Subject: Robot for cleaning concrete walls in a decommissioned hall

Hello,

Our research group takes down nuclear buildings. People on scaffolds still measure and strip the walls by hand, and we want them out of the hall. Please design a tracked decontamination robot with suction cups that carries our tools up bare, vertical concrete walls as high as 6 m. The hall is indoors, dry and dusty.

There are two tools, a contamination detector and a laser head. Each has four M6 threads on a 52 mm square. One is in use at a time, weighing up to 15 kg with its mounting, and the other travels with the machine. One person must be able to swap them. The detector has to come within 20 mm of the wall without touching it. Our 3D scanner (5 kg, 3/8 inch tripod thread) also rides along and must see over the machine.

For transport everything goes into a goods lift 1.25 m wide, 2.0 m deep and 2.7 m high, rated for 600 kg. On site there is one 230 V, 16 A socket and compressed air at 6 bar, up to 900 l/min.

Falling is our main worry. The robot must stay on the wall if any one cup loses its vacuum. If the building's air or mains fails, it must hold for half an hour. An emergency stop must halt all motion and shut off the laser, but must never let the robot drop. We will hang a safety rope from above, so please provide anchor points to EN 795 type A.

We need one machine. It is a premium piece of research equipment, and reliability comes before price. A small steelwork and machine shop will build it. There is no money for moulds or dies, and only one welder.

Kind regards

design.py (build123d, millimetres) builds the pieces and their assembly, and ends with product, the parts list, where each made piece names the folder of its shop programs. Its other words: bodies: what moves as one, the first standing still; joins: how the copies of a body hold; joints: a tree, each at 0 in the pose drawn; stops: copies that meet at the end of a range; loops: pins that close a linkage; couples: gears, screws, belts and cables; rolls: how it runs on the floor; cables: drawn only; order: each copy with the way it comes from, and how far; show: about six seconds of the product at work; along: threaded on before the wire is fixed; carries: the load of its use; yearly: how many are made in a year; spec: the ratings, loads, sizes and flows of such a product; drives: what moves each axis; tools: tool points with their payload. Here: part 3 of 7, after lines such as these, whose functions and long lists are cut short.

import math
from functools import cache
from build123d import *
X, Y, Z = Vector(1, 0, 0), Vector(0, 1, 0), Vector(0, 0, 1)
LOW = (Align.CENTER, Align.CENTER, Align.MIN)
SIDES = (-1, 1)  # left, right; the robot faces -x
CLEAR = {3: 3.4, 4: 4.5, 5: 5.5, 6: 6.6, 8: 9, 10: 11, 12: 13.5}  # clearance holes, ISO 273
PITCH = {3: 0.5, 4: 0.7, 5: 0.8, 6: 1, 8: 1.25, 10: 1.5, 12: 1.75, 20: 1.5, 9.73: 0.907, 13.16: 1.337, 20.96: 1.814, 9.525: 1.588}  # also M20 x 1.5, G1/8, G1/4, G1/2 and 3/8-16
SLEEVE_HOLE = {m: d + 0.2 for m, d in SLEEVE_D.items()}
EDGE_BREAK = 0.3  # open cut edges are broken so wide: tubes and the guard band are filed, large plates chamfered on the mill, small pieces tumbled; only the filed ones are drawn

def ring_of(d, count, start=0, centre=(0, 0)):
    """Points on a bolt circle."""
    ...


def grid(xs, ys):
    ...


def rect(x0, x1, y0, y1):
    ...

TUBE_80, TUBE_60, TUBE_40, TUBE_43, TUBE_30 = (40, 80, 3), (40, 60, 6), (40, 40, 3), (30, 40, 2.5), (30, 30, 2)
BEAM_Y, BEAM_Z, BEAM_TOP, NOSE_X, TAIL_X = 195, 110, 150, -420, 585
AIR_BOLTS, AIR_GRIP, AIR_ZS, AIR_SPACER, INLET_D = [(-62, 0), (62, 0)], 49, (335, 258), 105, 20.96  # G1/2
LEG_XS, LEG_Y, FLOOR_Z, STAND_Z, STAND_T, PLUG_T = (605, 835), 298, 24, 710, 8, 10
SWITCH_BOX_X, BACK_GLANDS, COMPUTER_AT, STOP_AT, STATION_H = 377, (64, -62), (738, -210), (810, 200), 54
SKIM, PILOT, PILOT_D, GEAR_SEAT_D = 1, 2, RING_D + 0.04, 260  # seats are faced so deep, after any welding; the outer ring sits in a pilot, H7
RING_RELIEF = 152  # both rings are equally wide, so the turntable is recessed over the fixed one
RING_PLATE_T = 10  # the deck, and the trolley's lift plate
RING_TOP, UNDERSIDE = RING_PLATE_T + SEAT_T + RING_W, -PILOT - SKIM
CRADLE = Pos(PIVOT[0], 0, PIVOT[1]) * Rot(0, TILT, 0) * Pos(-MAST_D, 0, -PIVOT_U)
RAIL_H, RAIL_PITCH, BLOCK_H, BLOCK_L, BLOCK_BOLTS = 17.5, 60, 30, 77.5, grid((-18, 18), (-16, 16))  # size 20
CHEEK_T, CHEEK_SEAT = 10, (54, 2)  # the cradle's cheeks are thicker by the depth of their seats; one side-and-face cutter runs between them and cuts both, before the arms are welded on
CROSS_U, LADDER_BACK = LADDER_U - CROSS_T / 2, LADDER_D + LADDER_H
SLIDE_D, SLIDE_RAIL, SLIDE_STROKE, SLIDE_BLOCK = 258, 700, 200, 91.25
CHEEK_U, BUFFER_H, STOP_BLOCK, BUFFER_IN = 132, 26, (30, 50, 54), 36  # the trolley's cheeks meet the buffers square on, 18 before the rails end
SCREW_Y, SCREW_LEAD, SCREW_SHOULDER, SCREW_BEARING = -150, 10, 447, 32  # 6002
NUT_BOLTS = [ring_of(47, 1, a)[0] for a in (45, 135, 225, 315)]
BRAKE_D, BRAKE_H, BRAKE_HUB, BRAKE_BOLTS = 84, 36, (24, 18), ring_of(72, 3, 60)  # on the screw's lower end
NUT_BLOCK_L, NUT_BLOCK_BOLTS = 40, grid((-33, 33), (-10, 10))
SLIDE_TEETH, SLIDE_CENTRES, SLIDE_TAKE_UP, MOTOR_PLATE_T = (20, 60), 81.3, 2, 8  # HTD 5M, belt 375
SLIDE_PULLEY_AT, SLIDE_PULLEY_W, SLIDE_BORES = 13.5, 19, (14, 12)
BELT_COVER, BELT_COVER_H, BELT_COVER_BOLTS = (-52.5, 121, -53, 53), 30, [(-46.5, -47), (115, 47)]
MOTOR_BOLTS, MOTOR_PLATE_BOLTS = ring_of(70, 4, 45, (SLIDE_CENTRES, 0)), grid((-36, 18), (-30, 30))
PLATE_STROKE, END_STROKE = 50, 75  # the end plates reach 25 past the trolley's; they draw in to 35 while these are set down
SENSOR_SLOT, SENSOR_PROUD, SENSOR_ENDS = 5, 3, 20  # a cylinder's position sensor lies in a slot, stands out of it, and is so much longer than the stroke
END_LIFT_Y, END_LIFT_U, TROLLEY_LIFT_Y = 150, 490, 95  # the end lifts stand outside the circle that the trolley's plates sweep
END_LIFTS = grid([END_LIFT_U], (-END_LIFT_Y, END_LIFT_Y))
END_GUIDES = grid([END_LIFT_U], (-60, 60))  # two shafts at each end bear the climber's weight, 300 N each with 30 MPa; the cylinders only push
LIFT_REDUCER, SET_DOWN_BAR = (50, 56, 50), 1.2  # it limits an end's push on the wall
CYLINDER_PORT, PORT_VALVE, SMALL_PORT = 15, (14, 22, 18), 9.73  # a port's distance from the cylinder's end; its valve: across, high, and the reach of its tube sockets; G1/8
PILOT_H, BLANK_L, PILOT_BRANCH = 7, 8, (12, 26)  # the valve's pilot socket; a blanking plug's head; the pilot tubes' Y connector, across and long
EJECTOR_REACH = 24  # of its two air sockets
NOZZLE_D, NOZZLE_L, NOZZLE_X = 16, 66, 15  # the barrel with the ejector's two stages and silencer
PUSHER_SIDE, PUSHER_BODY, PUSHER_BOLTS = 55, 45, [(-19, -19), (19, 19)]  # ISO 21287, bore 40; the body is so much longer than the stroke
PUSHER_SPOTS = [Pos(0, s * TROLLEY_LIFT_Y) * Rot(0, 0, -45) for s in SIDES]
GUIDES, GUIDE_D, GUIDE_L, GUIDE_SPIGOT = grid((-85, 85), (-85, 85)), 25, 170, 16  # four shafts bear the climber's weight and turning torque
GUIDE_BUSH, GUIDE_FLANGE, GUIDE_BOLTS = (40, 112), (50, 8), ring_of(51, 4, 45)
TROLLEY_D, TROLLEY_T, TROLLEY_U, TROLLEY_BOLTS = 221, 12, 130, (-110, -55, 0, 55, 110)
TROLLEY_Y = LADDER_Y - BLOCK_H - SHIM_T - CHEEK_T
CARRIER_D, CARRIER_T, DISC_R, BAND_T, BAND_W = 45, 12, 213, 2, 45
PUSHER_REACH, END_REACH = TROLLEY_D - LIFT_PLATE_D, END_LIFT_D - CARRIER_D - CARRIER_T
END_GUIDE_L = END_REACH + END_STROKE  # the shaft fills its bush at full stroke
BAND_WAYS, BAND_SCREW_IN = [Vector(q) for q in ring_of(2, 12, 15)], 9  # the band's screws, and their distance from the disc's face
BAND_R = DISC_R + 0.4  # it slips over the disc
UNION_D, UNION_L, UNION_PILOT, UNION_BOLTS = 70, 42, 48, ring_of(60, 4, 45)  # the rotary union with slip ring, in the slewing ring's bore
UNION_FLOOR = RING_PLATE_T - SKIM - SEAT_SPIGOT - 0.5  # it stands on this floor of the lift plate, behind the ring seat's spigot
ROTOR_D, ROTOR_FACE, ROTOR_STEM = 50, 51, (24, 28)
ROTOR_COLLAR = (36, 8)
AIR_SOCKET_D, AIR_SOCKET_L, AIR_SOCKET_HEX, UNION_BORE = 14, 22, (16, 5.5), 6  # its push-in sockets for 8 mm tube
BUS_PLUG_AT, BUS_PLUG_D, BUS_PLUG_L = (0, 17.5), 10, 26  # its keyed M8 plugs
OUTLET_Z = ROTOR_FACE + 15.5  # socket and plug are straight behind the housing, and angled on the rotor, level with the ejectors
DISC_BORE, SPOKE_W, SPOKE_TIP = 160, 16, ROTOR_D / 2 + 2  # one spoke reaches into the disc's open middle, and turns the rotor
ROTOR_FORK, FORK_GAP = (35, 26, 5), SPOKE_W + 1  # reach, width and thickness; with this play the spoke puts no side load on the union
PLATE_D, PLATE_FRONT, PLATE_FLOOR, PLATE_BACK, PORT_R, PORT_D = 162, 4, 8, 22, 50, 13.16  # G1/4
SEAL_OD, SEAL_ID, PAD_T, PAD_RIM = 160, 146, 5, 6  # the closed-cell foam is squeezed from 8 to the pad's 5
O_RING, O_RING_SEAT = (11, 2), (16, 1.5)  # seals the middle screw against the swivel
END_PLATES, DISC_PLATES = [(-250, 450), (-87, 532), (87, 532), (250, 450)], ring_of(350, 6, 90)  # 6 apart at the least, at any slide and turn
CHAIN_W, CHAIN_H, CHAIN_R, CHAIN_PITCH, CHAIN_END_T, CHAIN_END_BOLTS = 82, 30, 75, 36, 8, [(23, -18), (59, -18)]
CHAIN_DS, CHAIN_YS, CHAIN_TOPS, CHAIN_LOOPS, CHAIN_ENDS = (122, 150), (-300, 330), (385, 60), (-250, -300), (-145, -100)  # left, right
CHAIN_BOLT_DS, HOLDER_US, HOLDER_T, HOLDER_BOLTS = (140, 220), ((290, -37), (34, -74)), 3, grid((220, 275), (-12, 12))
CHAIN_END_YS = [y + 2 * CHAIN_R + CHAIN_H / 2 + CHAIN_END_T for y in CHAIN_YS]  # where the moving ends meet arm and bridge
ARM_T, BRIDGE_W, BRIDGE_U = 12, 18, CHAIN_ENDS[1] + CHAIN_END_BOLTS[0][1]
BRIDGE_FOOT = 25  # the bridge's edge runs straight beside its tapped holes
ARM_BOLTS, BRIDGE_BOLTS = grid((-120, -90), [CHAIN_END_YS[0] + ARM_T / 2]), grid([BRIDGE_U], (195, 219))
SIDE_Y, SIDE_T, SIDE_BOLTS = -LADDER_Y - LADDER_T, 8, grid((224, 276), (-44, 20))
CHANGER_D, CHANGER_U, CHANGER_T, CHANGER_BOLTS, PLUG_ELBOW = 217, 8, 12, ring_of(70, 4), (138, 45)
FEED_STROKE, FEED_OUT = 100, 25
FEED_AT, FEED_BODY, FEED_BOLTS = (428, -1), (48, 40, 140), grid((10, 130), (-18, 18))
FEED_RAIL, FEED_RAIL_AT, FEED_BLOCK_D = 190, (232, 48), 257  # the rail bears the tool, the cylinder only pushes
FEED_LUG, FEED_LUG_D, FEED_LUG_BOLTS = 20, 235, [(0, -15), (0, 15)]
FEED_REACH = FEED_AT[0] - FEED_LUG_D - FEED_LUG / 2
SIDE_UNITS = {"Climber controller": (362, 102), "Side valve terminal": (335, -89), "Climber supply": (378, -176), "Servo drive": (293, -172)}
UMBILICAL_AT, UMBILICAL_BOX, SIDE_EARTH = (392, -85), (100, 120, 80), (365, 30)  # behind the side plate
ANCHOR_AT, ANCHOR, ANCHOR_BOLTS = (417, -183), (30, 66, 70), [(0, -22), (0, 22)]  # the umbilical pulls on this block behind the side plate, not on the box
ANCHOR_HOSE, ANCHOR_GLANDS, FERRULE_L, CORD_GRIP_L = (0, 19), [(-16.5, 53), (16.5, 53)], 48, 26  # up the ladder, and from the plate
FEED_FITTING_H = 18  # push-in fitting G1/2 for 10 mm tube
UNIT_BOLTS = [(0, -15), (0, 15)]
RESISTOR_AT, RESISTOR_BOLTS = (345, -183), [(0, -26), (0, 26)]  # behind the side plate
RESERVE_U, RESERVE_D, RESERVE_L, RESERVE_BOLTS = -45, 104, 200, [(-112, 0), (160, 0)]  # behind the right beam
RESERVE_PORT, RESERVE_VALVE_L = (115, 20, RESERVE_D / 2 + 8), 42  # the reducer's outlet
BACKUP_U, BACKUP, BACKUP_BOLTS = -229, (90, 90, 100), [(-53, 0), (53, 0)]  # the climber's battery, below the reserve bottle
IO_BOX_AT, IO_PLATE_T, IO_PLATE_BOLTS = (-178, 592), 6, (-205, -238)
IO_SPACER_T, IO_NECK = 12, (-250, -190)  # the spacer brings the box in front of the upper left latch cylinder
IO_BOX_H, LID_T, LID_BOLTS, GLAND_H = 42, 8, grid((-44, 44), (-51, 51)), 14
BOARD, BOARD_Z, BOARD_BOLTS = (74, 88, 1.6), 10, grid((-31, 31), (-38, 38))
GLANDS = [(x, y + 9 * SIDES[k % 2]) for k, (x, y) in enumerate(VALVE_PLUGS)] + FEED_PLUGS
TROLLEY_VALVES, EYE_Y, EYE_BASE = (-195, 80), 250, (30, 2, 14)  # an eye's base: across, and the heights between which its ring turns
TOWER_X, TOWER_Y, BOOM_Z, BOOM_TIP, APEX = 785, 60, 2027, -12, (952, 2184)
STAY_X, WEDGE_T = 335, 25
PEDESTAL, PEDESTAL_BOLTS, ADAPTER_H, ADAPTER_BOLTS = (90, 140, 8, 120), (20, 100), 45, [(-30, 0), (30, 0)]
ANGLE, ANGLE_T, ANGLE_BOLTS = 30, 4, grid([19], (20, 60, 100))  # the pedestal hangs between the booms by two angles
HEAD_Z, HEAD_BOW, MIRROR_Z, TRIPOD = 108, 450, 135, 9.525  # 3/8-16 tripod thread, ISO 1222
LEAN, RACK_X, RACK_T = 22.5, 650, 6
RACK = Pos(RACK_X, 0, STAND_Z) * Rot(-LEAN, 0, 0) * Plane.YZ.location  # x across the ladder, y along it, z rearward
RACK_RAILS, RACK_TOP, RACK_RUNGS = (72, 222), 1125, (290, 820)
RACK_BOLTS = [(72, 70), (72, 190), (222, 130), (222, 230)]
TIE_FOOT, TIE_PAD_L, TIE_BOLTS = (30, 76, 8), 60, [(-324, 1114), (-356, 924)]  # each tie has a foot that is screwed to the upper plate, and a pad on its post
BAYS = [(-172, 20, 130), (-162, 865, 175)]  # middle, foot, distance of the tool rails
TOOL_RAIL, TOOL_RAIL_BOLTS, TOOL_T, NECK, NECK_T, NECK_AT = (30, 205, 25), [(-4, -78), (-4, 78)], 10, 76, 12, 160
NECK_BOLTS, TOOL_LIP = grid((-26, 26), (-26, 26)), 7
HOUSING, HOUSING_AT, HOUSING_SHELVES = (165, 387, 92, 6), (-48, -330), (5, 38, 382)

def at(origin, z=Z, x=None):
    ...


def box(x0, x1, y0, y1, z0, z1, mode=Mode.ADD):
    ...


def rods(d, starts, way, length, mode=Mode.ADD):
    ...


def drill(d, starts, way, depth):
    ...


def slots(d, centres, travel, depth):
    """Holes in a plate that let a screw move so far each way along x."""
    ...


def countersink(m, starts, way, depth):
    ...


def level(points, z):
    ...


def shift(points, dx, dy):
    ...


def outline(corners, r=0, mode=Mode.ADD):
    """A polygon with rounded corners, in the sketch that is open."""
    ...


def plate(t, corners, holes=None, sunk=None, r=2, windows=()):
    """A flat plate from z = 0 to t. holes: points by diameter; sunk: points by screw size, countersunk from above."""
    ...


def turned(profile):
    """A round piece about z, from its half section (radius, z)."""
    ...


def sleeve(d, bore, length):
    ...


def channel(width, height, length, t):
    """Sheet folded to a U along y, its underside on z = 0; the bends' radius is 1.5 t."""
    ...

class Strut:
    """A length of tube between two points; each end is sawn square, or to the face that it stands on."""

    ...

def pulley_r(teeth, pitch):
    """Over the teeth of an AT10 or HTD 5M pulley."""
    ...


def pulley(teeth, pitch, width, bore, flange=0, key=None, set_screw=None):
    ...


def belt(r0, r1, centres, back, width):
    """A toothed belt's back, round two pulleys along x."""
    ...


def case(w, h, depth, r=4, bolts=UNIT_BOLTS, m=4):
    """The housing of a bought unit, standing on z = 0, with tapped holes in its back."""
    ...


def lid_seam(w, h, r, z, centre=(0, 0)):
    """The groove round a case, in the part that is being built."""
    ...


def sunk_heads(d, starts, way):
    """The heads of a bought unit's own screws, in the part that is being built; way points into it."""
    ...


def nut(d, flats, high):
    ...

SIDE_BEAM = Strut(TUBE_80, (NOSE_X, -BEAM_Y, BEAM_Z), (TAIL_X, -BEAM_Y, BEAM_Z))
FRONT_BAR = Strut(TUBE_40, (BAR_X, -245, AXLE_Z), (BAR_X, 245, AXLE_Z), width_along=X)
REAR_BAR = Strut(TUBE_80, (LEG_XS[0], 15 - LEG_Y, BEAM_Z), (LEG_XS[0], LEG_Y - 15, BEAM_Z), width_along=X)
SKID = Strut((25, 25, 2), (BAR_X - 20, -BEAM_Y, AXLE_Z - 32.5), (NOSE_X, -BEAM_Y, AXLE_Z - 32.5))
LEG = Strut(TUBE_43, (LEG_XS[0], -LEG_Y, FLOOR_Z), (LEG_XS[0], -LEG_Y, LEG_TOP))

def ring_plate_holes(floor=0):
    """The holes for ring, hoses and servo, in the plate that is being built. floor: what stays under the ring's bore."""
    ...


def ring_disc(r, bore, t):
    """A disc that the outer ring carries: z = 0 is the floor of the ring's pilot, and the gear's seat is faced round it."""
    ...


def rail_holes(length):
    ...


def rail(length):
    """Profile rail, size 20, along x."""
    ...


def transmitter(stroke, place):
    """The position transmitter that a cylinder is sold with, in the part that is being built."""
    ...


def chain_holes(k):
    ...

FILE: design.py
def cable_chain(k):
    """As it lies with the trolley in the middle: x points from the fixed run to the moving one, y up the ladder, z across the chain."""
    top, loop, end = CHAIN_TOPS[k], CHAIN_LOOPS[k], CHAIN_ENDS[k]
    h, run, bow, links = CHAIN_H / 2, top - loop, math.pi * CHAIN_R, []
    for s in range(8, int(run + bow + end - loop) - 8, CHAIN_PITCH):
        turn = min(max(s - run, 0) / CHAIN_R, math.pi)
        links.append(Pos(CHAIN_R - CHAIN_R * math.cos(turn), max(top - s, loop) - CHAIN_R * math.sin(turn) + max(s - run - bow, 0)) * Rot(0, 0, math.degrees(turn)))
    with BuildSketch() as band:
        with BuildLine():
            Polyline((-h, loop), (-h, top), (h, top), (h, loop))
            Polyline((2 * CHAIN_R - h, loop), (2 * CHAIN_R - h, end), (2 * CHAIN_R + h, end), (2 * CHAIN_R + h, loop))
            for g in (-h, h):
                ThreePointArc((g, loop), (CHAIN_R, loop - CHAIN_R + g), (2 * CHAIN_R - g, loop))
        make_face()
        with Locations(*[link * Pos(0, -CHAIN_PITCH / 2) for link in links[:-1]]):  # the links' pivots
            Circle(4, mode=Mode.SUBTRACT)
    with BuildPart() as p:
        extrude(band.sketch, amount=6)
        extrude(Pos(0, 0, CHAIN_W - 6) * band.sketch, amount=6)
        with Locations(*[link * Pos(s * (h - 2), 0, CHAIN_W / 2) for link in links[1:] for s in SIDES]):  # cross bars
            Box(3, 15, CHAIN_W - 4)
        with Locations(*[(3.5 - h, u, CHAIN_W / 2) for u in (*HOLDER_US[k], top - 24)]):  # mounting links
            Box(7, 24, CHAIN_W - 4)
        drill(CLEAR[5] if k else 5, chain_holes(k), X, 7)
    return p.part


def make_left_cable_chain():
    return cable_chain(0)


def make_right_cable_chain():
    return cable_chain(1)


def make_chain_end():
    return plate(CHAIN_END_T, rect(0, CHAIN_W, -34, 0), {5: CHAIN_END_BOLTS})


def make_chain_arm():
    d, end = CHAIN_DS[0], CHAIN_ENDS[0]
    with BuildPart() as p:
        add(plate(ARM_T, [(TROLLEY_D, -TROLLEY_U), (TROLLEY_D, -80), (190, -80), (d + 8, end - 3), (d + 8, end - 33), (196, end - 33)], {CLEAR[5]: shift(CHAIN_END_BOLTS, d, end)}))
        drill(6, [(TROLLEY_D, u, ARM_T / 2) for u, _ in ARM_BOLTS], -X, 18)
    return p.part


def make_chain_bridge():
    """From the trolley, in front of the right beam and its chain's fixed run, out to the moving end."""
    d, y = CHAIN_DS[1], CHAIN_END_YS[1]
    with BuildPart() as p:
        add(plate(ARM_T, [(TROLLEY_D - BRIDGE_FOOT, 185), (TROLLEY_D, 185), (TROLLEY_D, 229), (d - 4, 275), (d - 4, y), (d + CHAIN_W, y), (d + CHAIN_W, y + BRIDGE_W), (d - 32, y + BRIDGE_W), (d - 32, 240)]))
        drill(6, [(TROLLEY_D, v, ARM_T / 2) for _, v in BRIDGE_BOLTS], -X, 18)
        drill(CLEAR[5], [(d + x, y, ARM_T / 2) for x, _ in CHAIN_END_BOLTS], Y, BRIDGE_W)
    return p.part


def make_trolley_plate():
    pushers = [tuple((k * Pos(*q)).position)[:2] for k in PUSHER_SPOTS for q in PUSHER_BOLTS]
    holes = {CLEAR[6]: ARM_BOLTS + BRIDGE_BOLTS + pushers, CLEAR[4]: shift(UNIT_BOLTS, *TROLLEY_VALVES[::-1]), 132: [(0, 0)], GUIDE_D + 3: GUIDES, 5: [q for c in GUIDES for q in shift(GUIDE_BOLTS, *c)]}
    edge = [(-TROLLEY_U, -TROLLEY_Y), (TROLLEY_U, -TROLLEY_Y), (TROLLEY_U, -50), (105, -40), (105, 40), (TROLLEY_U, 50), (TROLLEY_U, TROLLEY_Y), (-TROLLEY_U, TROLLEY_Y)]
    with BuildPart() as p:
        add(plate(TROLLEY_T, edge, holes, {8: [(u, SCREW_Y + y) for y, u in NUT_BLOCK_BOLTS]}, windows=[rect(-95, 95, 145, 205)]))
        for s in SIDES:
            drill(6, [(u, s * TROLLEY_Y, TROLLEY_T / 2) for u in TROLLEY_BOLTS], -s * Y, 21)
    return p.part


def make_trolley_cheek():
    blocks = [(SLIDE_D + y, s * SLIDE_BLOCK + x) for s in SIDES for x, y in BLOCK_BOLTS]
    return plate(CHEEK_T, rect(TROLLEY_D - 3, 283, -CHEEK_U, CHEEK_U), {CLEAR[5]: blocks, CLEAR[6]: grid([TROLLEY_D + TROLLEY_T / 2], TROLLEY_BOLTS)})


def make_nut_block():  # the screw's axis is z
    foot = TROLLEY_D + TROLLEY_T - SLIDE_D
    with BuildPart() as p:
        add(plate(NUT_BLOCK_L, rect(foot, foot + 50, -43, 43), {36: [(0, 0)]}, r=0))
        drill(6, level(NUT_BOLTS, NUT_BLOCK_L), -Z, 20)
        drill(8, [(foot, y, NUT_BLOCK_L / 2 + u) for y, u in NUT_BLOCK_BOLTS], X, 20)
    return p.part


def make_ball_screw():
    s, seat = SCREW_SHOULDER, 15.011 / 2  # m5, for the floating bearing
    with BuildPart() as p:
        add(turned([(0, -s - 42), (6.011, -s - 42), (6.011, -s - 24), (seat, -s - 24), (seat, -s), (10, -s), (10, s), (7.5, s), (7.5, s + 30), (6, s + 30), (6, s + 50), (0, s + 50)]))
        box(0, 7.4, -2, 2, s + 33, s + 48)  # keys, DIN 6885
        box(0, 7.2, -2, 2, -s - 40, -s - 26)
    return p.part


def make_ball_nut():  # DIN 69051
    with BuildPart() as p:
        Cylinder(29, 10, align=LOW)
        box(-22, 22, -30, 30, 0, 10, Mode.INTERSECT)
        rods(35.96, [(0, 0, 0)], -Z, 41)
        Hole(10.2)
        drill(CLEAR[6], level(NUT_BOLTS, 0), Z, 10)
    return p.part


def make_screw_nut():
    return sleeve(25, 15, 8)


def make_screw_brake():  # z = 0 lies on the cross member
    with BuildPart() as p:
        Cylinder(BRAKE_D / 2, BRAKE_H, align=LOW)
        chamfer(p.edges().group_by(Axis.Z)[-1], 1)
        Hole(BRAKE_HUB[0] / 2 + 0.2)
        drill(CLEAR[4], level(BRAKE_BOLTS, 0), Z, BRAKE_H)
    return p.part


def make_brake_hub():
    with BuildPart() as p:
        add(sleeve(BRAKE_HUB[0], 12, BRAKE_HUB[1]))
        box(0, 7.8, -2, 2, 0, BRAKE_HUB[1], Mode.SUBTRACT)  # keyway, DIN 6885
    return p.part


def make_motor_plate():
    with BuildPart() as p:
        add(plate(MOTOR_PLATE_T, rect(*BELT_COVER), {28: [(0, 0)], 4: BELT_COVER_BOLTS}, {6: MOTOR_PLATE_BOLTS}, r=6))
        slots(50.5, [(SLIDE_CENTRES, 0)], SLIDE_TAKE_UP, MOTOR_PLATE_T)  # the servo slides to tighten the belt
        slots(6, MOTOR_BOLTS, SLIDE_TAKE_UP, MOTOR_PLATE_T)
    return p.part


def make_belt_cover():
    x0, x1, y0, y1 = BELT_COVER
    with BuildPart() as p:
        add(plate(BELT_COVER_H, rect(*BELT_COVER), r=6))
        add(plate(BELT_COVER_H - 2, rect(x0 + 2, x1 - 2, y0 + 2, y1 - 2), r=4), mode=Mode.SUBTRACT)
        rods(10, level(BELT_COVER_BOLTS, 0), Z, BELT_COVER_H)
        drill(CLEAR[4], level(BELT_COVER_BOLTS, 0), Z, BELT_COVER_H)
    return p.part


def make_slide_servo():  # flange 60, spigot 50, bolt circle 70
    with BuildPart() as p:
        with BuildSketch():
            RectangleRounded(60, 60, 4)
        extrude(amount=-135)
        Cylinder(25, 3, align=LOW)
        rods(16, [(30, 0, z) for z in (-80, -115)], X, 14)
        drill(14.2, [(0, 0, 3)], -Z, 33)
        drill(5, level(shift(MOTOR_BOLTS, -SLIDE_CENTRES, 0), 0), -Z, 12)
    return p.part


def make_slide_servo_shaft():
    with BuildPart() as p:
        rods(14, [(0, 0, -29.5)], Z, 61.5)
        box(0, 9, -2.5, 2.5, 13, 31)
    return p.part


def make_servo_pulley():
    return pulley(SLIDE_TEETH[0], 5, SLIDE_PULLEY_W, SLIDE_BORES[0] + 0.02, 1.5, key=5, set_screw=4)


def make_screw_pulley():
    return pulley(SLIDE_TEETH[1], 5, SLIDE_PULLEY_W, SLIDE_BORES[1] + 0.02, key=4, set_screw=4)


def make_slide_belt():
    return belt(pulley_r(SLIDE_TEETH[1], 5), pulley_r(SLIDE_TEETH[0], 5), SLIDE_CENTRES, 1.7, 15)


def compact_cylinder(stroke):
    """Bore 40, standing on its back."""
    length = PUSHER_BODY + stroke
    with BuildPart() as p:
        with BuildSketch():
            RectangleRounded(PUSHER_SIDE, PUSHER_SIDE, 7)
            with Locations((PUSHER_SIDE / 2, 0)):
                Rectangle(2 * SENSOR_SLOT, SENSOR_SLOT, mode=Mode.SUBTRACT)
        extrude(amount=length)
        for z in (7, length - 8):  # the end caps
            lid_seam(PUSHER_SIDE, PUSHER_SIDE, 7, z)
        drill(16.1, [(0, 0, 10)], Z, length)
        drill(6, level(PUSHER_BOLTS, 0), Z, 16)
        transmitter(stroke, Pos(PUSHER_SIDE / 2 - SENSOR_SLOT, 0, 15))
    return p.part


END_PORTS = [(0, -PUSHER_SIDE / 2, z) for z in (CYLINDER_PORT, PUSHER_BODY + END_STROKE - CYLINDER_PORT)]


def make_plate_cylinder():
    with BuildPart() as p:
        add(compact_cylinder(END_STROKE))
        drill(SMALL_PORT, END_PORTS, Y, 8)
    return p.part


def make_plate_yoke():  # the rod with its floating coupling
    with BuildPart() as p:
        rods(16, [(0, 0, 10)], Z, END_REACH - 10)
        rods(32, [(0, 0, END_REACH)], -Z, 15)
        drill(8, [(0, 0, END_REACH)], -Z, 16)
    return p.part


def make_port_valve():  # a piloted check valve with throttle; the tube passes through it along x, and the pilot's socket is on top
    d, high, reach = PORT_VALVE
    with BuildPart() as p:
        Cylinder(d / 2, high, align=LOW)
        rods(SMALL_PORT, [(0, 0, 0)], -Z, 6)
        rods(11, [(-reach, 0, high / 2)], X, 2 * reach)
        rods(6, [(0, 0, high)], Z, PILOT_H)
    return p.part


def make_lift_reducer():
    high = LIFT_REDUCER[2]
    with BuildPart() as p:
        add(case(*LIFT_REDUCER))
        rods(22, [(0, -13, high)], Z, 24)  # the locked knob
        box(-14, 14, 3, 24, high, high + 30)  # the bypass valve's coil
    return p.part


def make_trolley_cylinder():
    return compact_cylinder(PLATE_STROKE)


def make_trolley_rod():
    with BuildPart() as p:
        rods(16, [(0, 0, 10)], Z, PUSHER_REACH - 10)
        rods(26, [(0, 0, PUSHER_REACH)], -Z, 20)  # the floating coupling
        drill(8, [(0, 0, PUSHER_REACH)], -Z, 14)
    return p.part


def make_guide_bush():
    with BuildPart() as p:
        half = GUIDE_FLANGE[0] / 2
        add(plate(GUIDE_FLANGE[1], rect(-half, half, -half, half), {CLEAR[5]: GUIDE_BOLTS}, r=5))
        Cylinder(GUIDE_BUSH[0] / 2, GUIDE_BUSH[1], align=LOW)
        Hole(GUIDE_D / 2 + 0.03)
    return p.part


def guide_shaft(length, t):
    """Its shoulder is z = 0; the spigot sits in a plate t thick."""
    r, spigot, end = GUIDE_D / 2, GUIDE_SPIGOT / 2 - 0.01, t - 0.5
    with BuildPart() as p:
        add(turned([(0, -length), (r - 1, -length), (r, 2 - length), (r, 0), (spigot, 0), (spigot, end - 0.5), (spigot - 0.5, end), (0, end)]))
        drill(8, [(0, 0, end)], -Z, 22)
    return p.part


def make_guide_shaft():
    return guide_shaft(GUIDE_L, RING_PLATE_T)


def make_end_shaft():
    return guide_shaft(END_GUIDE_L, CARRIER_T)


def make_feed_cylinder():  # it stands on its back; +y is toward the side plate
    w, h, length = FEED_BODY
    with BuildPart() as p:
        with BuildSketch():
            RectangleRounded(w, h, 3)
            with Locations(*grid((-8, 8), [-h / 2])):
                Rectangle(SENSOR_SLOT, 2 * SENSOR_SLOT, mode=Mode.SUBTRACT)
        extrude(amount=length)
        for z in (20, length - 21):  # the end caps
            lid_seam(w, h, 3, z)
        drill(10.1, [(0, 0, 10)], Z, length)
        drill(CLEAR[5], [(x, -h / 2, z) for z, x in FEED_BOLTS], Y, h)
        drill(9.5, [(x, -h / 2, z) for z, x in FEED_BOLTS], Y, 7)
        transmitter(FEED_STROKE, Pos(8, SENSOR_SLOT - h / 2, 0) * Rot(0, 0, -90))
    return p.part


def make_feed_rod():
    with BuildPart() as p:
        rods(10, [(0, 0, FEED_REACH)], -Z, FEED_REACH - 10 - FEED_OUT)
        drill(6, [(0, 0, FEED_REACH)], -Z, 14)
    return p.part


def make_feed_rail():
    return rail(FEED_RAIL)


def make_feed_lug():
    half = FEED_LUG / 2
    with BuildPart() as p:
        add(plate(FEED_LUG, rect(-half, half, -22, 22), {5: FEED_LUG_BOLTS}, r=0))
        drill(CLEAR[6], [(-half, 0, half)], X, FEED_LUG)
    return p.part


def make_end_carrier():
    half = [(464, 110), (424, 200), (424, 276), (476, 276), (560, 108)]  # set back from the circle that the trolley's plates sweep
    return plate(CARRIER_T, half + [(u, -y) for u, y in half[::-1]], {10: [(u, y) for y, u in END_PLATES], CLEAR[8]: END_LIFTS, GUIDE_SPIGOT: END_GUIDES}, r=12, windows=[rect(512, 544, -50, 50)])


def make_lift_plate():
    half = [(-105, 112), (105, 112), (190, 40)]
    with BuildPart() as p:
        add(plate(RING_PLATE_T, half + [(u, -y) for u, y in half[::-1]], {CLEAR[8]: [(0, s * TROLLEY_LIFT_Y) for s in SIDES], GUIDE_SPIGOT: GUIDES, UNION_PILOT: [(0, 0)], CLEAR[4]: UNION_BOLTS}, r=12))
        ring_plate_holes(UNION_FLOOR)
    return p.part


def make_rotary_union():  # its housing; z = 0 lies on the lift plate's floor
    r, pilot, back, (stem, deep), (collar, wide) = UNION_D / 2, UNION_PILOT / 2 - 0.05, -UNION_FLOOR, ROTOR_STEM, ROTOR_COLLAR
    with BuildPart() as p:
        add(turned([(0, back), (pilot - 0.5, back), (pilot, back + 0.5), (pilot, 0), (r, 0), (r, UNION_L - 1), (r - 1, UNION_L), (0, UNION_L)]))
        add(at((0, 0, back), -Z, X) * nut(UNION_BORE, *AIR_SOCKET_HEX))
        rods(AIR_SOCKET_D, [(0, 0, back)], -Z, AIR_SOCKET_L)
        rods(BUS_PLUG_D, [(*BUS_PLUG_AT, back)], -Z, BUS_PLUG_L)
        Hole(UNION_BORE / 2)
        drill(8, [(0, 0, back - AIR_SOCKET_L)], Z, 18)
        drill(stem + 0.1, [(0, 0, UNION_L)], -Z, deep)
        drill(collar + 0.1, [(0, 0, UNION_L - deep - 0.05)], Z, wide + 0.1)
        drill(4, level(UNION_BOLTS, 0), Z, 10)
    return p.part


def make_union_rotor():  # tube and lead leave along x
    r, (stem, deep), (collar, wide), (reach, w, t) = ROTOR_D / 2, ROTOR_STEM, ROTOR_COLLAR, ROTOR_FORK
    with BuildPart() as p:
        box(-reach, 0, -w / 2, w / 2, ROTOR_FACE - t, ROTOR_FACE)
        box(-reach, 0, -FORK_GAP / 2, FORK_GAP / 2, ROTOR_FACE - t, ROTOR_FACE, Mode.SUBTRACT)
        add(turned([(0, UNION_L - deep), (stem / 2, UNION_L - deep), (stem / 2, UNION_L + 0.5), (r, UNION_L + 0.5), (r, ROTOR_FACE), (0, ROTOR_FACE)]))
        rods(collar, [(0, 0, UNION_L - deep)], Z, wide)
        add(Pos(0, 0, ROTOR_FACE) * nut(UNION_BORE, *AIR_SOCKET_HEX))
        for d, length, spot in ((AIR_SOCKET_D, AIR_SOCKET_L, (0, 0)), (BUS_PLUG_D, BUS_PLUG_L, BUS_PLUG_AT)):
            rods(d + 1, [(*spot, ROTOR_FACE)], Z, OUTLET_Z - ROTOR_FACE + d / 2 + 1)
            rods(d, [(*spot, OUTLET_Z)], X, length)
        drill(UNION_BORE, [(0, 0, 0)], Z, OUTLET_Z)
        drill(8, [(-4, 0, OUTLET_Z)], X, AIR_SOCKET_L + 4)
    return p.part


def make_trolley_disc():
    with BuildPart() as p:
        add(ring_disc(DISC_R, DISC_BORE, CARRIER_T))
        box(-SPOKE_W / 2, SPOKE_W / 2, -DISC_BORE / 2 - 1, -SPOKE_TIP, 0, CARRIER_T)
        drill(RING_RELIEF, [(0, 0, 0)], Z, SKIM)  # the spoke clears the fixed ring
        drill(10, level(DISC_PLATES, UNDERSIDE), Z, CARRIER_T - UNDERSIDE)
        for way in BAND_WAYS:
            drill(4, [way * DISC_R + Z * (CARRIER_T - BAND_SCREW_IN)], -way, 13)
    return p.part


def make_guard_band():
    with BuildPart() as p:
        add(sleeve(2 * (BAND_R + BAND_T), 2 * BAND_R, BAND_W))
        chamfer(p.edges().filter_by(GeomType.CIRCLE), EDGE_BREAK)
        for way in BAND_WAYS:
            drill(CLEAR[4], [way * (BAND_R - 1) + Z * (BAND_W - BAND_SCREW_IN)], way, BAND_T + 1)
    return p.part


def make_suction_plate():
    """z runs from its back toward the wall."""
    r, floor, rim = PLATE_D / 2, PLATE_BACK - PLATE_FLOOR, PLATE_BACK - PLATE_FRONT
    with BuildPart() as p:
        add(turned([(CLEAR[10] / 2, 0), (r - 1, 0), (r, 1), (r, rim - 0.5), (r - 0.5, rim), (SEAL_OD / 2, rim), (SEAL_OD / 2, floor), (CLEAR[10] / 2, floor)]))
        countersink(10, [(0, 0, floor)], -Z, floor)
        drill(O_RING_SEAT[0], [(0, 0, 0)], Z, O_RING_SEAT[1])
        drill(PORT_D, [(PORT_R, 0, 0)], Z, floor)
    return p.part


def make_plate_o_ring():
    with BuildPart() as p:
        Torus(sum(O_RING) / 2, O_RING[1] / 2)
    return p.part


def make_plate_seal():
    return sleeve(SEAL_OD, SEAL_ID, PLATE_FLOOR)


def make_plate_pad():
    """Four slots run out from the middle, one of them through the port, and three arcs branch from each: all the face is drained to the port."""
    with BuildPart() as p:
        with BuildSketch():
            Circle(SEAL_ID / 2)
            Circle(12, mode=Mode.SUBTRACT)
            for r, k in grid((24, 37, PORT_R), range(4)):
                half = 45 - 330 / r
                SlotArc(Edge.make_circle(r, start_angle=90 * k - half, end_angle=90 * k + half), 4.5, mode=Mode.SUBTRACT)
            with PolarLocations(SEAL_ID / 4, 4):
                SlotOverall(SEAL_ID / 2 - 2 * PAD_RIM, 4.5, mode=Mode.SUBTRACT)
            with Locations((PORT_R, 0)):
                Circle(7, mode=Mode.SUBTRACT)
        extrude(amount=PAD_T)
    return p.part


def make_plate_swivel():  # z = 0 lies on the carrier
    high = CARRIER_D - PLATE_BACK
    return turned([(0, -CARRIER_T), (5, -CARRIER_T), (5, 0), (25, 0), (25, 3), (21, high / 2), (25, high - 3), (25, high), (5, high), (5, high - 13), (0, high - 13)])


def make_ejector():  # screwed into the plate's back
    with BuildPart() as p:
        add(turned([(3, 9), (PORT_D / 2, 9), (PORT_D / 2, 0), (12, 0), (12, -20), (0, -20), (0, -10), (3, -10)]))
        rods(15, [(0, -EJECTOR_REACH, -11)], Y, 2 * EJECTOR_REACH)
        box(-22, -6, -20, 20, -20, -3)  # valves and switch
        rods(NOZZLE_D, [(NOZZLE_X, -NOZZLE_L / 2, -11)], Y, NOZZLE_L)
        drill(8, [(0, -EJECTOR_REACH, -11)], Y, 2 * EJECTOR_REACH)
    return p.part


def make_side_plate():
    u, front, rail_d, rail_u = HOLDER_US[0][1], CHAIN_DS[0] + 2, FEED_RAIL_AT[0] - FEED_RAIL / 2, FEED_RAIL_AT[1]
    edge = [(front, u - 24), (278, u - 24), (278, -216), (432, -216), (440, -56), (440, 132), (288, 132), (288, rail_u + 22), (rail_d, rail_u + 22), (rail_d, rail_u - 22), (212, rail_u - 22), (212, u + 24), (front, u + 24)]
    feed = [(FEED_AT[0] - z, FEED_AT[1] + x) for z, x in FEED_BOLTS] + shift(grid(rail_holes(FEED_RAIL), [0]), *FEED_RAIL_AT)
    holes = {CLEAR[4]: [q for c in (*SIDE_UNITS.values(), UMBILICAL_AT) for q in shift(UNIT_BOLTS, *c)], CLEAR[5]: [(CHAIN_BOLT_DS[0], u)], 5: [SIDE_EARTH, *feed], 4: shift(RESISTOR_BOLTS, *RESISTOR_AT)}
    return plate(SIDE_T, edge, holes, {6: SIDE_BOLTS, 8: shift(ANCHOR_BOLTS, *ANCHOR_AT)}, r=4)


def make_climber_controller():
    with BuildPart() as p:
        add(case(96, 58, 56, 6))
        lid_seam(96, 58, 6, 40)
    return p.part


def make_brake_resistor():
    with BuildPart() as p:
        add(plate(2, rect(-10, 10, -31, 31), {CLEAR[4]: RESISTOR_BOLTS}))
        box(-10, 10, -21, 21, 2, 16)
    return p.part


def make_reserve_bottle():  # it lies along x on its holder
    r, half = RESERVE_D / 2, RESERVE_L / 2
    with BuildPart() as p:
        rods(RESERVE_D, [(-half, 0, r + 8)], X, RESERVE_L)
        fillet(p.edges().filter_by(GeomType.CIRCLE), 40)
        rods(34, [(half - 5, 0, r + 8)], X, 50)  # reducer and pressure switch
        rods(20, [RESERVE_PORT], -Y, RESERVE_PORT[1])
        drill(PORT_D, [RESERVE_PORT], -Y, 11)
        rods(RESERVE_D + 6, [(x - 10, 0, r + 8) for x in (-45, 45)], X, 20)  # bands
        add(plate(6, rect(RESERVE_BOLTS[0][0] - 10, RESERVE_BOLTS[1][0] + 10, -12, 12), {CLEAR[6]: RESERVE_BOLTS}))
    return p.part


def make_reserve_valve():
    with BuildPart() as p:
        rods(PORT_D, [(0, 0, 0)], -Z, 9)
        box(-14, 14, -14, 14, 0, RESERVE_VALVE_L)
        box(-11, 11, -48, -14, 6, 36)  # coils and switch
        rods(12, [(-14, 0, RESERVE_VALVE_L / 2)], -X, 8)  # hand override
    return p.part


def make_climber_battery():  # it stands on its holder
    with BuildPart() as p:
        with Locations((0, 0, 6)):
            add(case(*BACKUP, bolts=[]))
        lid_seam(*BACKUP[:2], 4, BACKUP[2] - 12)
        add(plate(6, rect(BACKUP_BOLTS[0][0] - 7, BACKUP_BOLTS[1][0] + 7, -12, 12), {CLEAR[6]: BACKUP_BOLTS}))
    return p.part


def make_umbilical_box():
    return case(*UMBILICAL_BOX)


def make_umbilical_anchor():  # z = 0 lies on the side plate; the lines pass along x
    t, w, high = ANCHOR
    with BuildPart() as p:
        Box(t, w, high, align=LOW)
        drill(8, level(ANCHOR_BOLTS, 0), Z, 18)
        drill(INLET_D, [(t / 2, *ANCHOR_HOSE)], -X, t)
        drill(20, [(t / 2, *q) for q in ANCHOR_GLANDS], -X, t)
    return p.part


def fitting(thread, length, flats, d, high, bore):
    """A screwed fitting for a hose or a lead: thread, hexagon and sleeve."""
    with BuildPart() as p:
        rods(thread, [(0, 0, 0)], -Z, length)
        add(nut(bore, flats, 7))
        Cylinder(d / 2, high, align=LOW)
        chamfer(p.edges().group_by(Axis.Z)[-1], 1.5)
        Hole(bore / 2)
    return p.part


def make_hose_ferrule():
    return fitting(INLET_D, 12, 27, 21, FERRULE_L, 9)


def make_tube_fitting():
    return fitting(INLET_D, 10, 24, 17, FEED_FITTING_H, 7.5)


def make_cord_grip():
    return fitting(20, 6, 22, 22, CORD_GRIP_L, 10.5)


def make_climber_supply():
    with BuildPart() as p:
        add(case(102, 74, 52, 1))
        with Locations((0, 0, 52)), GridLocations(9.5, 9.5, 10, 7):  # its mesh cover
            Box(7, 7, 8, mode=Mode.SUBTRACT)
    return p.part


def make_servo_drive():
    with BuildPart() as p:
        add(case(60, 86, 46, 2))
        box(2, 16, -36, 36, 46, 54)  # terminal strip
    return p.part


FEED_BLOCK_BOLTS = shift(BLOCK_BOLTS, FEED_BLOCK_D - CHANGER_D, FEED_RAIL_AT[1] - CHANGER_U)
CHANGER_LUG_BOLTS = shift(FEED_LUG_BOLTS, FEED_LUG_D - CHANGER_D, FEED_AT[1] - CHANGER_U)


def make_changer_block():
    return plate(CHANGER_T, [(-49, -50), (44, -50), (44, 17), (68, 17), (68, 65), (-49, 65)], {6: CHANGER_BOLTS}, {5: FEED_BLOCK_BOLTS + CHANGER_LUG_BOLTS}, r=4)


def changer(high):
    with BuildPart() as p:
        Cylinder(49, high, align=LOW)
        chamfer(p.edges().group_by(Axis.Z)[-1], 2)
        box(-24, 24, 44, 88, 0, high - 2)  # air and signal modules
        box(-28, 28, -86, -44, 0, high - 2)
        drill(20, [(0, s * 67, high - 2) for s in SIDES], -Z, 6)
        drill(CLEAR[6], level(CHANGER_BOLTS, 0), Z, high)
        drill(11, level(CHANGER_BOLTS, high - 6), Z, 6)
        drill(8, level(ring_of(74, 4, 45), high), -Z, 8)  # air ports and bushes for the locating pins
        drill(5, level(ring_of(82, 8, 22.5), high), -Z, 4)
    return p.part


def make_tool_changer():
    return changer(32)


def make_changer_cone():
    return turned([(0, 32), (21, 32), (21, 42), (17, 50), (12, 50), (12, 47), (0, 47)])


def make_coupling_plug():
    with BuildPart() as p:
        rods(24, [(0, 88, 14)], Y, 26)
        rods(20, [(0, 114, 14)], Y, 36)
        fillet(p.edges().group_by(Axis.Y)[-1], 6)
    return p.part


def make_changer_plug():  # angled toward the rear
    y, reach = PLUG_ELBOW
    with BuildPart() as p:
        rods(24, [(0, 88, 14)], Y, 26)
        rods(21, [(0, 114, 14)], Y, y + 12 - 114)
        chamfer(p.edges().group_by(Axis.Y)[-1], 2)
        rods(17, [(0, y, 14)], X, reach)
        rods(20, [(reach - 14, y, 14)], X, 10)  # the cord grip's nut
    return p.part

def make_io_plate():
    (y, u), (left, right) = IO_BOX_AT, IO_NECK
    edge = [(CROSS_U - 14, left), (CROSS_U + 30, left), (u - 57, y - 50), (u + 57, y - 50), (u + 57, y + 50), (u - 57, y + 50), (u - 66, right), (CROSS_U - 14, right)]
    return plate(IO_PLATE_T, edge, {CLEAR[6]: grid([CROSS_U], IO_PLATE_BOLTS), CLEAR[4]: [(u + b, y + a) for a, b in UNIT_BOLTS]}, r=4)


def make_io_spacer():
    return plate(IO_SPACER_T, rect(CROSS_U - 14, CROSS_U + 14, *IO_NECK), {CLEAR[6]: grid([CROSS_U], IO_PLATE_BOLTS)}, r=0)


def make_io_box():
    with BuildPart() as p:
        with BuildSketch():
            RectangleRounded(100, 114, 5)
        extrude(amount=IO_BOX_H)
        box(-46, 46, -53, 53, 4, IO_BOX_H, Mode.SUBTRACT)
        rods(8, level(BOARD_BOLTS, 4), Z, 6)
        rods(10, level(UNIT_BOLTS, 4), Z, 3)
        with Locations(*level(LID_BOLTS, 4)):
            Box(10, 10, IO_BOX_H - 4, align=LOW)
        drill(3, level(BOARD_BOLTS, BOARD_Z), -Z, 8)
        drill(4, level(LID_BOLTS, IO_BOX_H), -Z, 12)
        drill(4, level(UNIT_BOLTS, 0), Z, 5.5)  # blind, so the box stays tight
    return p.part


def make_io_lid():
    with BuildPart() as p:
        add(plate(LID_T, rect(-50, 50, -57, 57), {CLEAR[4]: LID_BOLTS}, r=5))
        drill(7.5, level(LID_BOLTS, LID_T - 4), Z, 4)
        rods(17, level(GLANDS, LID_T), Z, GLAND_H)
        drill(8, level(GLANDS, 0), Z, LID_T + GLAND_H)
    return p.part


def make_valve_board():
    return plate(BOARD[2], rect(-BOARD[0] / 2, BOARD[0] / 2, -BOARD[1] / 2, BOARD[1] / 2), {3.2: BOARD_BOLTS}, r=0)


# ---- Scanner mast on the stand's top

BOOM_TOP, TOWER_BACK = BOOM_Z + 15, TOWER_X + 15
BACK_FOOT, TIP = Vector(TOWER_BACK + 16, -TOWER_Y, STAND_Z), Vector(APEX[0], -TOWER_Y, APEX[1])
STAY_FOOT = Vector(STAY_X, -TOWER_Y, BOOM_TOP + 15.4)
BACK_WAY, STAY_WAY = (TIP - BACK_FOOT).normalized(), (TIP - STAY_FOOT).normalized()
BACK_FACE = Y.cross(BACK_WAY)


def on_back_post(z, off=15):
    """The point on the back post's front face, at that height."""
    return BACK_FOOT - BACK_FACE * off + BACK_WAY * ((z - STAND_Z + off * BACK_FACE.Z) / BACK_WAY.Z)


TOWER_POST = Strut(TUBE_30, (TOWER_X, -TOWER_Y, STAND_Z), (TOWER_X, -TOWER_Y, BOOM_Z - 15))
BACK_POST = Strut(TUBE_30, BACK_FOOT, TIP, Z, STAY_WAY - BACK_WAY)
BOOM = Strut(TUBE_30, (BOOM_TIP, -TOWER_Y, BOOM_Z), (TOWER_BACK, -TOWER_Y, BOOM_Z))
STAY = Strut(TUBE_30, STAY_FOOT, TIP, X, STAY_WAY - BACK_WAY)
KNEE = Strut(TUBE_30, (TOWER_BACK, -TOWER_Y, BOOM_Z - 7), on_back_post(2132), X, BACK_FACE)
SIDE_RUNG = Strut(TUBE_30, (TOWER_BACK, -TOWER_Y, 1677), on_back_post(1677), X, BACK_FACE)
TOWER_RUNG = Strut(TUBE_30, (0, 15 - TOWER_Y, 0), (0, TOWER_Y - 15, 0), width_along=X)
TIE_XS = (RACK_X + RACK_T + TIE_FOOT[2], TOWER_X - 15 - TIE_FOOT[2])
UPPER_TIE = Strut((20, 20, 2), (TIE_XS[0], 144, 1905), (TIE_XS[1], TOWER_Y, 1905), X, X)
LOWER_TIE = Strut((20, 20, 2), (TIE_XS[0], 10, 1665), (TIE_XS[1], -TOWER_Y, 1665), X, X)
STAND_BOLTS = grid(LEG_XS, (-LEG_Y, LEG_Y))


def make_stand_top():
    units = shift(UNIT_BOLTS, *COMPUTER_AT) + shift(UNIT_BOLTS, *STOP_AT)
    return plate(STAND_T, rect(580, 858, -LEG_Y - 20, LEG_Y + 20), {CLEAR[4]: units, 30: [(815, 0)]}, {8: STAND_BOLTS}, r=3)


def make_tower_post():
    return TOWER_POST.make()


def make_back_post():
    return BACK_POST.make()


def make_boom():
    return BOOM.make((SLEEVE_HOLE[6], [(BOOM_TIP + x, -TOWER_Y, BOOM_TOP) for x in PEDESTAL_BOLTS], -Z, 30))


def make_stay():
    return STAY.make()


def make_stay_wedge():
    high = 2 * (STAY_FOOT.Z - BOOM_TOP)
    return plate(WEDGE_T, [(0, 0), (0, high), (-(high - 3) * STAY_WAY.X / STAY_WAY.Z, 3), (-(high - 3) * STAY_WAY.X / STAY_WAY.Z, 0)], r=0)


def make_knee():
    return KNEE.make()


def make_side_rung():
    return SIDE_RUNG.make()


def make_tower_rung():
    return TOWER_RUNG.make()


def make_upper_tie():
    return UPPER_TIE.make()


def make_lower_tie():
    return LOWER_TIE.make()


def make_tie_foot():
    w, length, t = TIE_FOOT
    return plate(t, rect(-w / 2, w / 2, -14, length - 14), {6: [(0, 0)]})


def make_tie_pad():
    w, _, t = TIE_FOOT
    return plate(t, rect(-w / 2, w / 2, 16 - TIE_PAD_L, 16))


def make_pedestal():  # z runs rearward, y up
    w, h, wall, length = PEDESTAL
    with BuildPart() as p:
        with BuildSketch():
            Rectangle(w, h)
            Rectangle(w - 2 * wall, h - 2 * wall, mode=Mode.SUBTRACT)
        extrude(amount=length)
        for s in SIDES:
            drill(6, [(s * w / 2, TUBE_30[1] + y - h / 2, z) for y, z in ANGLE_BOLTS], -s * X, wall)
            drill(16, [(0, s * h / 2, length / 2)], -s * Y, wall)
        drill(CLEAR[6], [(0, h / 2, length / 2 + x) for x, _ in ADAPTER_BOLTS], -Y, wall)
    return p.part


def make_pedestal_angle():  # x points outward, y up
    with BuildPart() as p:
        with BuildSketch():
            outline([(0, 0), (ANGLE, 0), (ANGLE, ANGLE_T), (ANGLE_T, ANGLE_T), (ANGLE_T, ANGLE), (0, ANGLE)])
        extrude(amount=PEDESTAL[3])
        countersink(6, [(ANGLE_T, y, z) for y, z in ANGLE_BOLTS], -X, ANGLE_T)
        drill(CLEAR[6], [(TOWER_Y - PEDESTAL[0] / 2, 0, z) for z in PEDESTAL_BOLTS], Y, ANGLE_T)
    return p.part


def make_scanner_adapter():
    with BuildPart() as p:
        with BuildSketch():
            RegularPolygon(45, 6, major_radius=False)
        extrude(amount=ADAPTER_H)
        Hole(5)
        drill(6, level(ADAPTER_BOLTS, 0), Z, 20)
    return p.part


def make_tripod_screw():
    with BuildPart() as p:
        Cylinder(7.1, 7.5, align=LOW)
        rods(TRIPOD, [(0, 0, 0)], -Z, 54)
    return p.part


def make_scanner_base():
    return turned([(TRIPOD / 2, 0), (38, 0), (38, 17), (20, 17), (20, 21), (23, 21), (23, 27), (0, 27), (0, 11), (TRIPOD / 2, 11)])


def scanner_slice(*rows, bows=()):
    """A part of one half of the head, through sections (y, depth, height). bows: the y of its outer and inner face, where these are bowed like the head's ends."""
    with BuildPart() as p:
        for y, deep, high in rows:
            with BuildSketch(Plane((0, y, HEAD_Z), x_dir=X, z_dir=Y)):
                RectangleRounded(deep, high, 9)
        loft(ruled=True)
        for y, mode in zip(bows, (Mode.INTERSECT, Mode.SUBTRACT)):
            rods(2 * HEAD_BOW, [(-60, y - HEAD_BOW, HEAD_Z)], X, 120, mode)
    return p.part


def make_scanner_frame():
    with BuildPart() as p:
        add([scanner_slice((s * 24, 96, 176), (s * 28, 96, 176)) for s in SIDES])
        with BuildSketch(Plane.XZ):
            outline([(-46, 17.2), (46, 17.2), (46, 45), (6, 98), (-6, 98), (-46, 45)])
        extrude(amount=25, both=True)
        add(turned([(0, 17), (20.1, 17), (20.1, 20.9), (23.1, 20.9), (23.1, 27.1), (0, 27.1)]), mode=Mode.SUBTRACT)
        drill(20.1, [(0, -28, MIRROR_Z)], Y, 5)
    return p.part


def make_scanner_cover():
    return scanner_slice((28, 96, 176), (70, 100, 178), (110, 95, 173), bows=[108])


def make_scanner_rim():
    return scanner_slice((96, 102, 179), (119, 86, 174), bows=[117, 108])


def make_scanner_lid():
    with BuildPart() as p:
        add(scanner_slice((105, 70, 170), (121, 66, 166), bows=[119, 117]))
        box(-15, 15, 105, 121, HEAD_Z + 3, HEAD_Z + 9, Mode.SUBTRACT)  # the grip over the door
    return p.part


def make_scanner_door():  # over the battery
    with BuildPart() as p:
        add(scanner_slice((105, 88, 174), (125, 84, 172), bows=[123, 117]))
        split(bisect_by=Plane.XY.offset(HEAD_Z), keep=Keep.BOTTOM)
        add(make_scanner_lid(), mode=Mode.SUBTRACT)
    return p.part


def make_scanner_mirror():  # turns about z
    with BuildPart() as p:
        add(turned([(0, -27.8), (10, -27.8), (10, -23.8), (32, -23.8), (32, 22), (0, 22)]))
        split(bisect_by=Plane((0, 0, 8), z_dir=(0.7, 0, 1)), keep=Keep.BOTTOM)
    return p.part


# ---- Tool magazine, laid out in its own leaning frame

SLOPE = math.tan(math.radians(LEAN))  # of the stand's top in this frame
RACK_TUBES = [Strut(TUBE_43, (p, p * SLOPE, -20), (p, RACK_TOP, -20), Vector(-SLOPE, 1, 0), width_along=X) for p in RACK_RAILS]
RACK_RUNG = Strut(TUBE_43, (RACK_RAILS[0] + 15, 0, -20), (RACK_RAILS[1] - 15, 0, -20))
TOOL_RAILS = [Pos(p + s * span / 2, q + TOOL_RAIL[1] / 2, 0) * at((0, 0, 0), -Z, -s * X) for p, q, span in BAYS for s in SIDES]
TOOL_RAIL_HOLES = [tuple((k * Pos(x, y)).position)[:2] for k in TOOL_RAILS for x, y in TOOL_RAIL_BOLTS]
GUSSET_Y, GUSSET_BOLTS = -272, (35, 165)
GUSSET_HOLES = [tuple(Plane(RACK).to_local_coords(Vector(RACK_X, GUSSET_Y, STAND_Z + h)))[:2] for h in GUSSET_BOLTS]
RACK_BOX_AT, RACK_BOX_BOLTS = (-30, 240), [(-15, -28), (15, -28)]


def bay_slot(bay, top):
    p, q, _ = bay
    half, foot = NECK / 2 + 0.5, q + NECK_AT - NECK / 2
    return [(p + half, top), (p + half, foot), (p - half, foot), (p - half, top)]


def rack_tube(k):
    return RACK_TUBES[k].make((SLEEVE_HOLE[8], [(p, q, -40) for p, q in RACK_BOLTS if p == RACK_RAILS[k]], Z, 40))


def make_inner_rack_tube():
    return rack_tube(0)


def make_outer_rack_tube():
    return rack_tube(1)


def make_rack_rung():
    return RACK_RUNG.make()


def make_lower_rack_plate():
    edge = [(-282, -282 * SLOPE), (245, 245 * SLOPE), (245, 250), (60, 250), (40, 228), *bay_slot(BAYS[0], 228), (-265, 228), (-332, 195), (-332, 5)]
    return plate(RACK_T, edge, {CLEAR[8]: RACK_BOLTS, 6: TOOL_RAIL_HOLES[:4], CLEAR[6]: GUSSET_HOLES, CLEAR[4]: shift(RACK_BOX_BOLTS, *RACK_BOX_AT)}, r=0)


def make_upper_rack_plate():
    with BuildPart() as p:
        add(plate(RACK_T, [(-380, 862), (245, 862), (245, 1130), *bay_slot(BAYS[1], 1130), (-380, 1130)], {6: TOOL_RAIL_HOLES[4:]}, r=0))
        countersink(6, level(TIE_BOLTS, 0), Z, RACK_T)
    return p.part


def make_rack_gusset():
    with BuildPart() as p:
        add(plate(12, [(0, 0), (75, 0), (20, 205), (0, 205)], r=0))
        drill(6, [(0, h, 6) for h in GUSSET_BOLTS], X, 14)
    return p.part


def make_tool_rail():
    w, length, t = TOOL_RAIL
    with BuildPart() as p:
        add(plate(t, rect(-w / 2, w / 2, -length / 2, length / 2), {CLEAR[6]: TOOL_RAIL_BOLTS}, r=0))
        box(TOOL_LIP, w / 2, -length / 2, length / 2, 0, TOOL_T + 0.4, Mode.SUBTRACT)
    return p.part


def make_tool_rail_washer():
    return sleeve(12, 6.4, 1.6)


def tool_plate(bay):
    half = bay[2] / 2 - TOOL_LIP - 0.5
    return plate(TOOL_T, rect(-half, half, 5 - NECK_AT, 55), {6: CHANGER_BOLTS}, {6: NECK_BOLTS}, r=4)


def make_detector_plate():
    return tool_plate(BAYS[0])


def make_laser_plate():
    return tool_plate(BAYS[1])


def make_tool_neck():
    return plate(NECK_T, rect(-NECK / 2, NECK / 2, -NECK / 2, NECK / 2), {CLEAR[6]: NECK_BOLTS})


def make_tool_coupling():
    with BuildPart() as p:
        add(changer(28))
        drill(42.4, [(0, 0, 28)], -Z, 20)
    return p.part


GUARD_BOLTS, DETECTOR_H, MESH, MESH_X = grid([-98], (-40, 40)), 104, 11, -180


def make_detector():  # on the climber, -x points to the wall
    with BuildPart() as p:
        box(-108, 62, -62, 62, 0, DETECTOR_H)
        fillet(p.edges().filter_by(Axis.Z), 4)
        rods(76, [(-108, 0, DETECTOR_H / 2)], -X, 62)  # the crystal, 9 behind the mesh
        rods(90, [(0, 62, DETECTOR_H / 2)], Y, 12)  # cap over the electronics
        drill(6, level(NECK_BOLTS, 0), Z, 16)
        for z, way in ((0, Z), (DETECTOR_H, -Z)):
            drill(4, level(GUARD_BOLTS, z), way, 10)
    return p.part


def make_mesh_guard():
    with BuildPart() as p:
        add(channel(DETECTOR_H + 2, 90, 112, 1))
        with GridLocations(MESH, MESH, 8, 9):
            Box(8, 8, 4, mode=Mode.SUBTRACT)
        with Locations(at((0, 0, 41), X, Y)), GridLocations(MESH, MESH, 9, 6):
            Box(8, 8, DETECTOR_H + 4, mode=Mode.SUBTRACT)
        drill(CLEAR[4], [(-DETECTOR_H, y, x - MESH_X) for x, y in GUARD_BOLTS], X, 2 * DETECTOR_H)
    return p.part


HOUSING_BOLTS = grid((-60, 60), HOUSING_SHELVES)


def make_housing_front():
    w, length, _, t = HOUSING
    return plate(t, rect(-w / 2, w / 2, -1, length + 1), {CLEAR[6]: shift(NECK_BOLTS, HOUSING_AT[0], -HOUSING_AT[1]), 18: [(-32, 56)]}, {5: HOUSING_BOLTS})


def make_housing_back():
    w, length, _, t = HOUSING
    return plate(t, rect(-w / 2, w / 2, -1, length + 1), sunk={5: HOUSING_BOLTS})


def make_housing_shelf():
    w, _, deep, _ = HOUSING
    with BuildPart() as p:
        add(plate(10, rect(-w / 2, w / 2, -deep / 2, deep / 2), {22: [(-55, 0), (55, 0)]}))
        for s in SIDES:
            drill(5, [(x, s * deep / 2, 5) for x in (-60, 60)], -s * Y, 16)
    return p.part


def make_laser_head():  # the beam leaves toward the wall (-x), by the housing's open side
    with BuildPart() as p:
        box(-85, 35, -270, 42, 0, 70)
        fillet(p.edges().filter_by(Axis.Y), 3)
        drill(50, [(-85, -60, 35)], X, 3)  # window
        drill(16, [(-85, -60 + s * 50, 35) for s in SIDES], X, 2)  # wall sensors
        drill(6, level(NECK_BOLTS, 0), Z, 16)
    return p.part


def make_rack_box():
    with BuildPart() as p:
        add(case(56, 110, 45, bolts=RACK_BOX_BOLTS))
        lid_seam(56, 110, 4, 33)
        sunk_heads(5, level(grid((-20, 20), (-47, 47)), 45), -Z)
    return p.part


def make_coupling_post():
    with BuildPart() as p:
        Cylinder(14, 87, align=LOW)
        drill(12, [(0, 0, 87)], -Z, 26)
    return p.part


def make_hose_coupling():
    return turned([(0, -16), (6, -16), (6, 0), (15, 0), (15, 10), (12, 12), (12, 48), (13, 48), (13, 62), (7, 62), (7, 20), (0, 20)])


# ---- Where the copies go, what they move with, and how they are joined. Every screw goes in with medium thread locker.

PLACES, BODIES, PIECES, JOINS = {}, {"chassis": []}, {}, []
BARE, BRIGHT, ALU, BLACK, ANODISED = "#6f6a66 steel", "#9a9691 steel", "aluminium", "black paint", "#1f1f22 aluminium"
S235, S355, CRMO, A6061, A5052 = "mild steel S235", "structural steel S355", "alloy steel 42CrMo4", "aluminium 6061-T6", "aluminium 5052-H32"


def put(name, body, places):
    """body: one for all copies, or a list that is shared out evenly among them."""
    bodies, first = [body] if isinstance(body, str) else body, len(PLACES.setdefault(name, []))
    PLACES[name] += places
    for k in range(len(places)):
        BODIES.setdefault(bodies[k * len(bodies) // len(places)], []).append(f"{name}-{first + k + 1}")


def made(name, material, finish, body, places):
    PIECES[name] = {"folder": name.lower().replace(" ", "_"), "material": material, "finish": finish}
    put(name, body, places)


def steel(name, body, places, finish=BARE):
    made(name, S235, finish, body, places)


def alloy(name, body, places):
    made(name, A6061, ALU, body, places)


def bought(name, sold_as, material, finish, grams, body, places, threads=()):
    PIECES[name] = {"bought": sold_as, "material": material, "finish": finish, "grams": grams, **({"threads": list(threads)} if threads else {})}
    put(name, body, places)


def standard(name, size, body, places):
    PIECES[name] = {"bought": size, **({"finish": "zinc steel"} if size.startswith("ISO") else {})}
    put(name, body, places)


def tapped(d, starts, way, depth, male=False, pitch=None):
    return [{"male": male, "d": d, "pitch": pitch or PITCH[d], "from": list(p), "to": list(Vector(p) + way * depth)} for p in starts]


def names(name, *numbers):
    return [f"{name}-{k}" for k in numbers or range(1, len(PLACES[name]) + 1)]


def join(kind, first, second):
    """Pairs two pieces' copies, or two lists of copies, in their order; the fewer are shared out."""
    a, b = (names(x) if isinstance(x, str) else x for x in (first, second))
    count = max(len(a), len(b))
    JOINS.extend([a[k * len(a) // count], b[k * len(b) // count], kind] for k in range(count))


def weld(first, *others):
    for other in others:
        join("weld", first, other)


def both(*places):
    """The places on the left, then their mirror images on the right, for pieces that are symmetric about their own xz plane."""
    flip = lambda v: Vector(v.X, -v.Y, v.Z)
    return [*places, *[at(flip(p.origin), flip(p.z_dir), flip(p.x_dir)) for p in map(Plane, places)]]


def twice(place):
    """A place on the left, and the same on the right."""
    return [place, Pos(0, -2 * place.position.Y, 0) * place]


def upright(x, y, z, t):
    """Plates t thick that stand along x, from y outward on each side."""
    return [at((x, -y, z), -Y, X), at((x, y + t, z), -Y, X)]


def within(frames, *places):
    return [f * p for f in (frames if isinstance(frames, list) else [frames]) for p in places]


def over(frames, points, z):
    return within(frames, *[Pos(x, y, z) for x, y in points])


def under(frames, points, z=0):
    return within(frames, *[Pos(x, y, z) * Rot(180, 0, 0) for x, y in points])


def facing(d, y, u, x=Z):
    return CRADLE * at((d, y, u), -X, x)


def each(kind):
    return [f"left {kind}", f"right {kind}"]


C, WORLD = "chassis", Location()

# Chassis and stand, MAG welded
steel("Side beam", C, twice(SIDE_BEAM.place))
steel("Front bar", C, [FRONT_BAR.place])
steel("Rear bar", C, [REAR_BAR.place])
steel("Skid", C, [Pos(0, y, 0) * SKID.place for y in (0, BEAM_Y, 2 * BEAM_Y)])
steel("Stand leg", C, both(LEG.place, Pos(LEG_XS[1] - LEG_XS[0], 0, 0) * LEG.place))
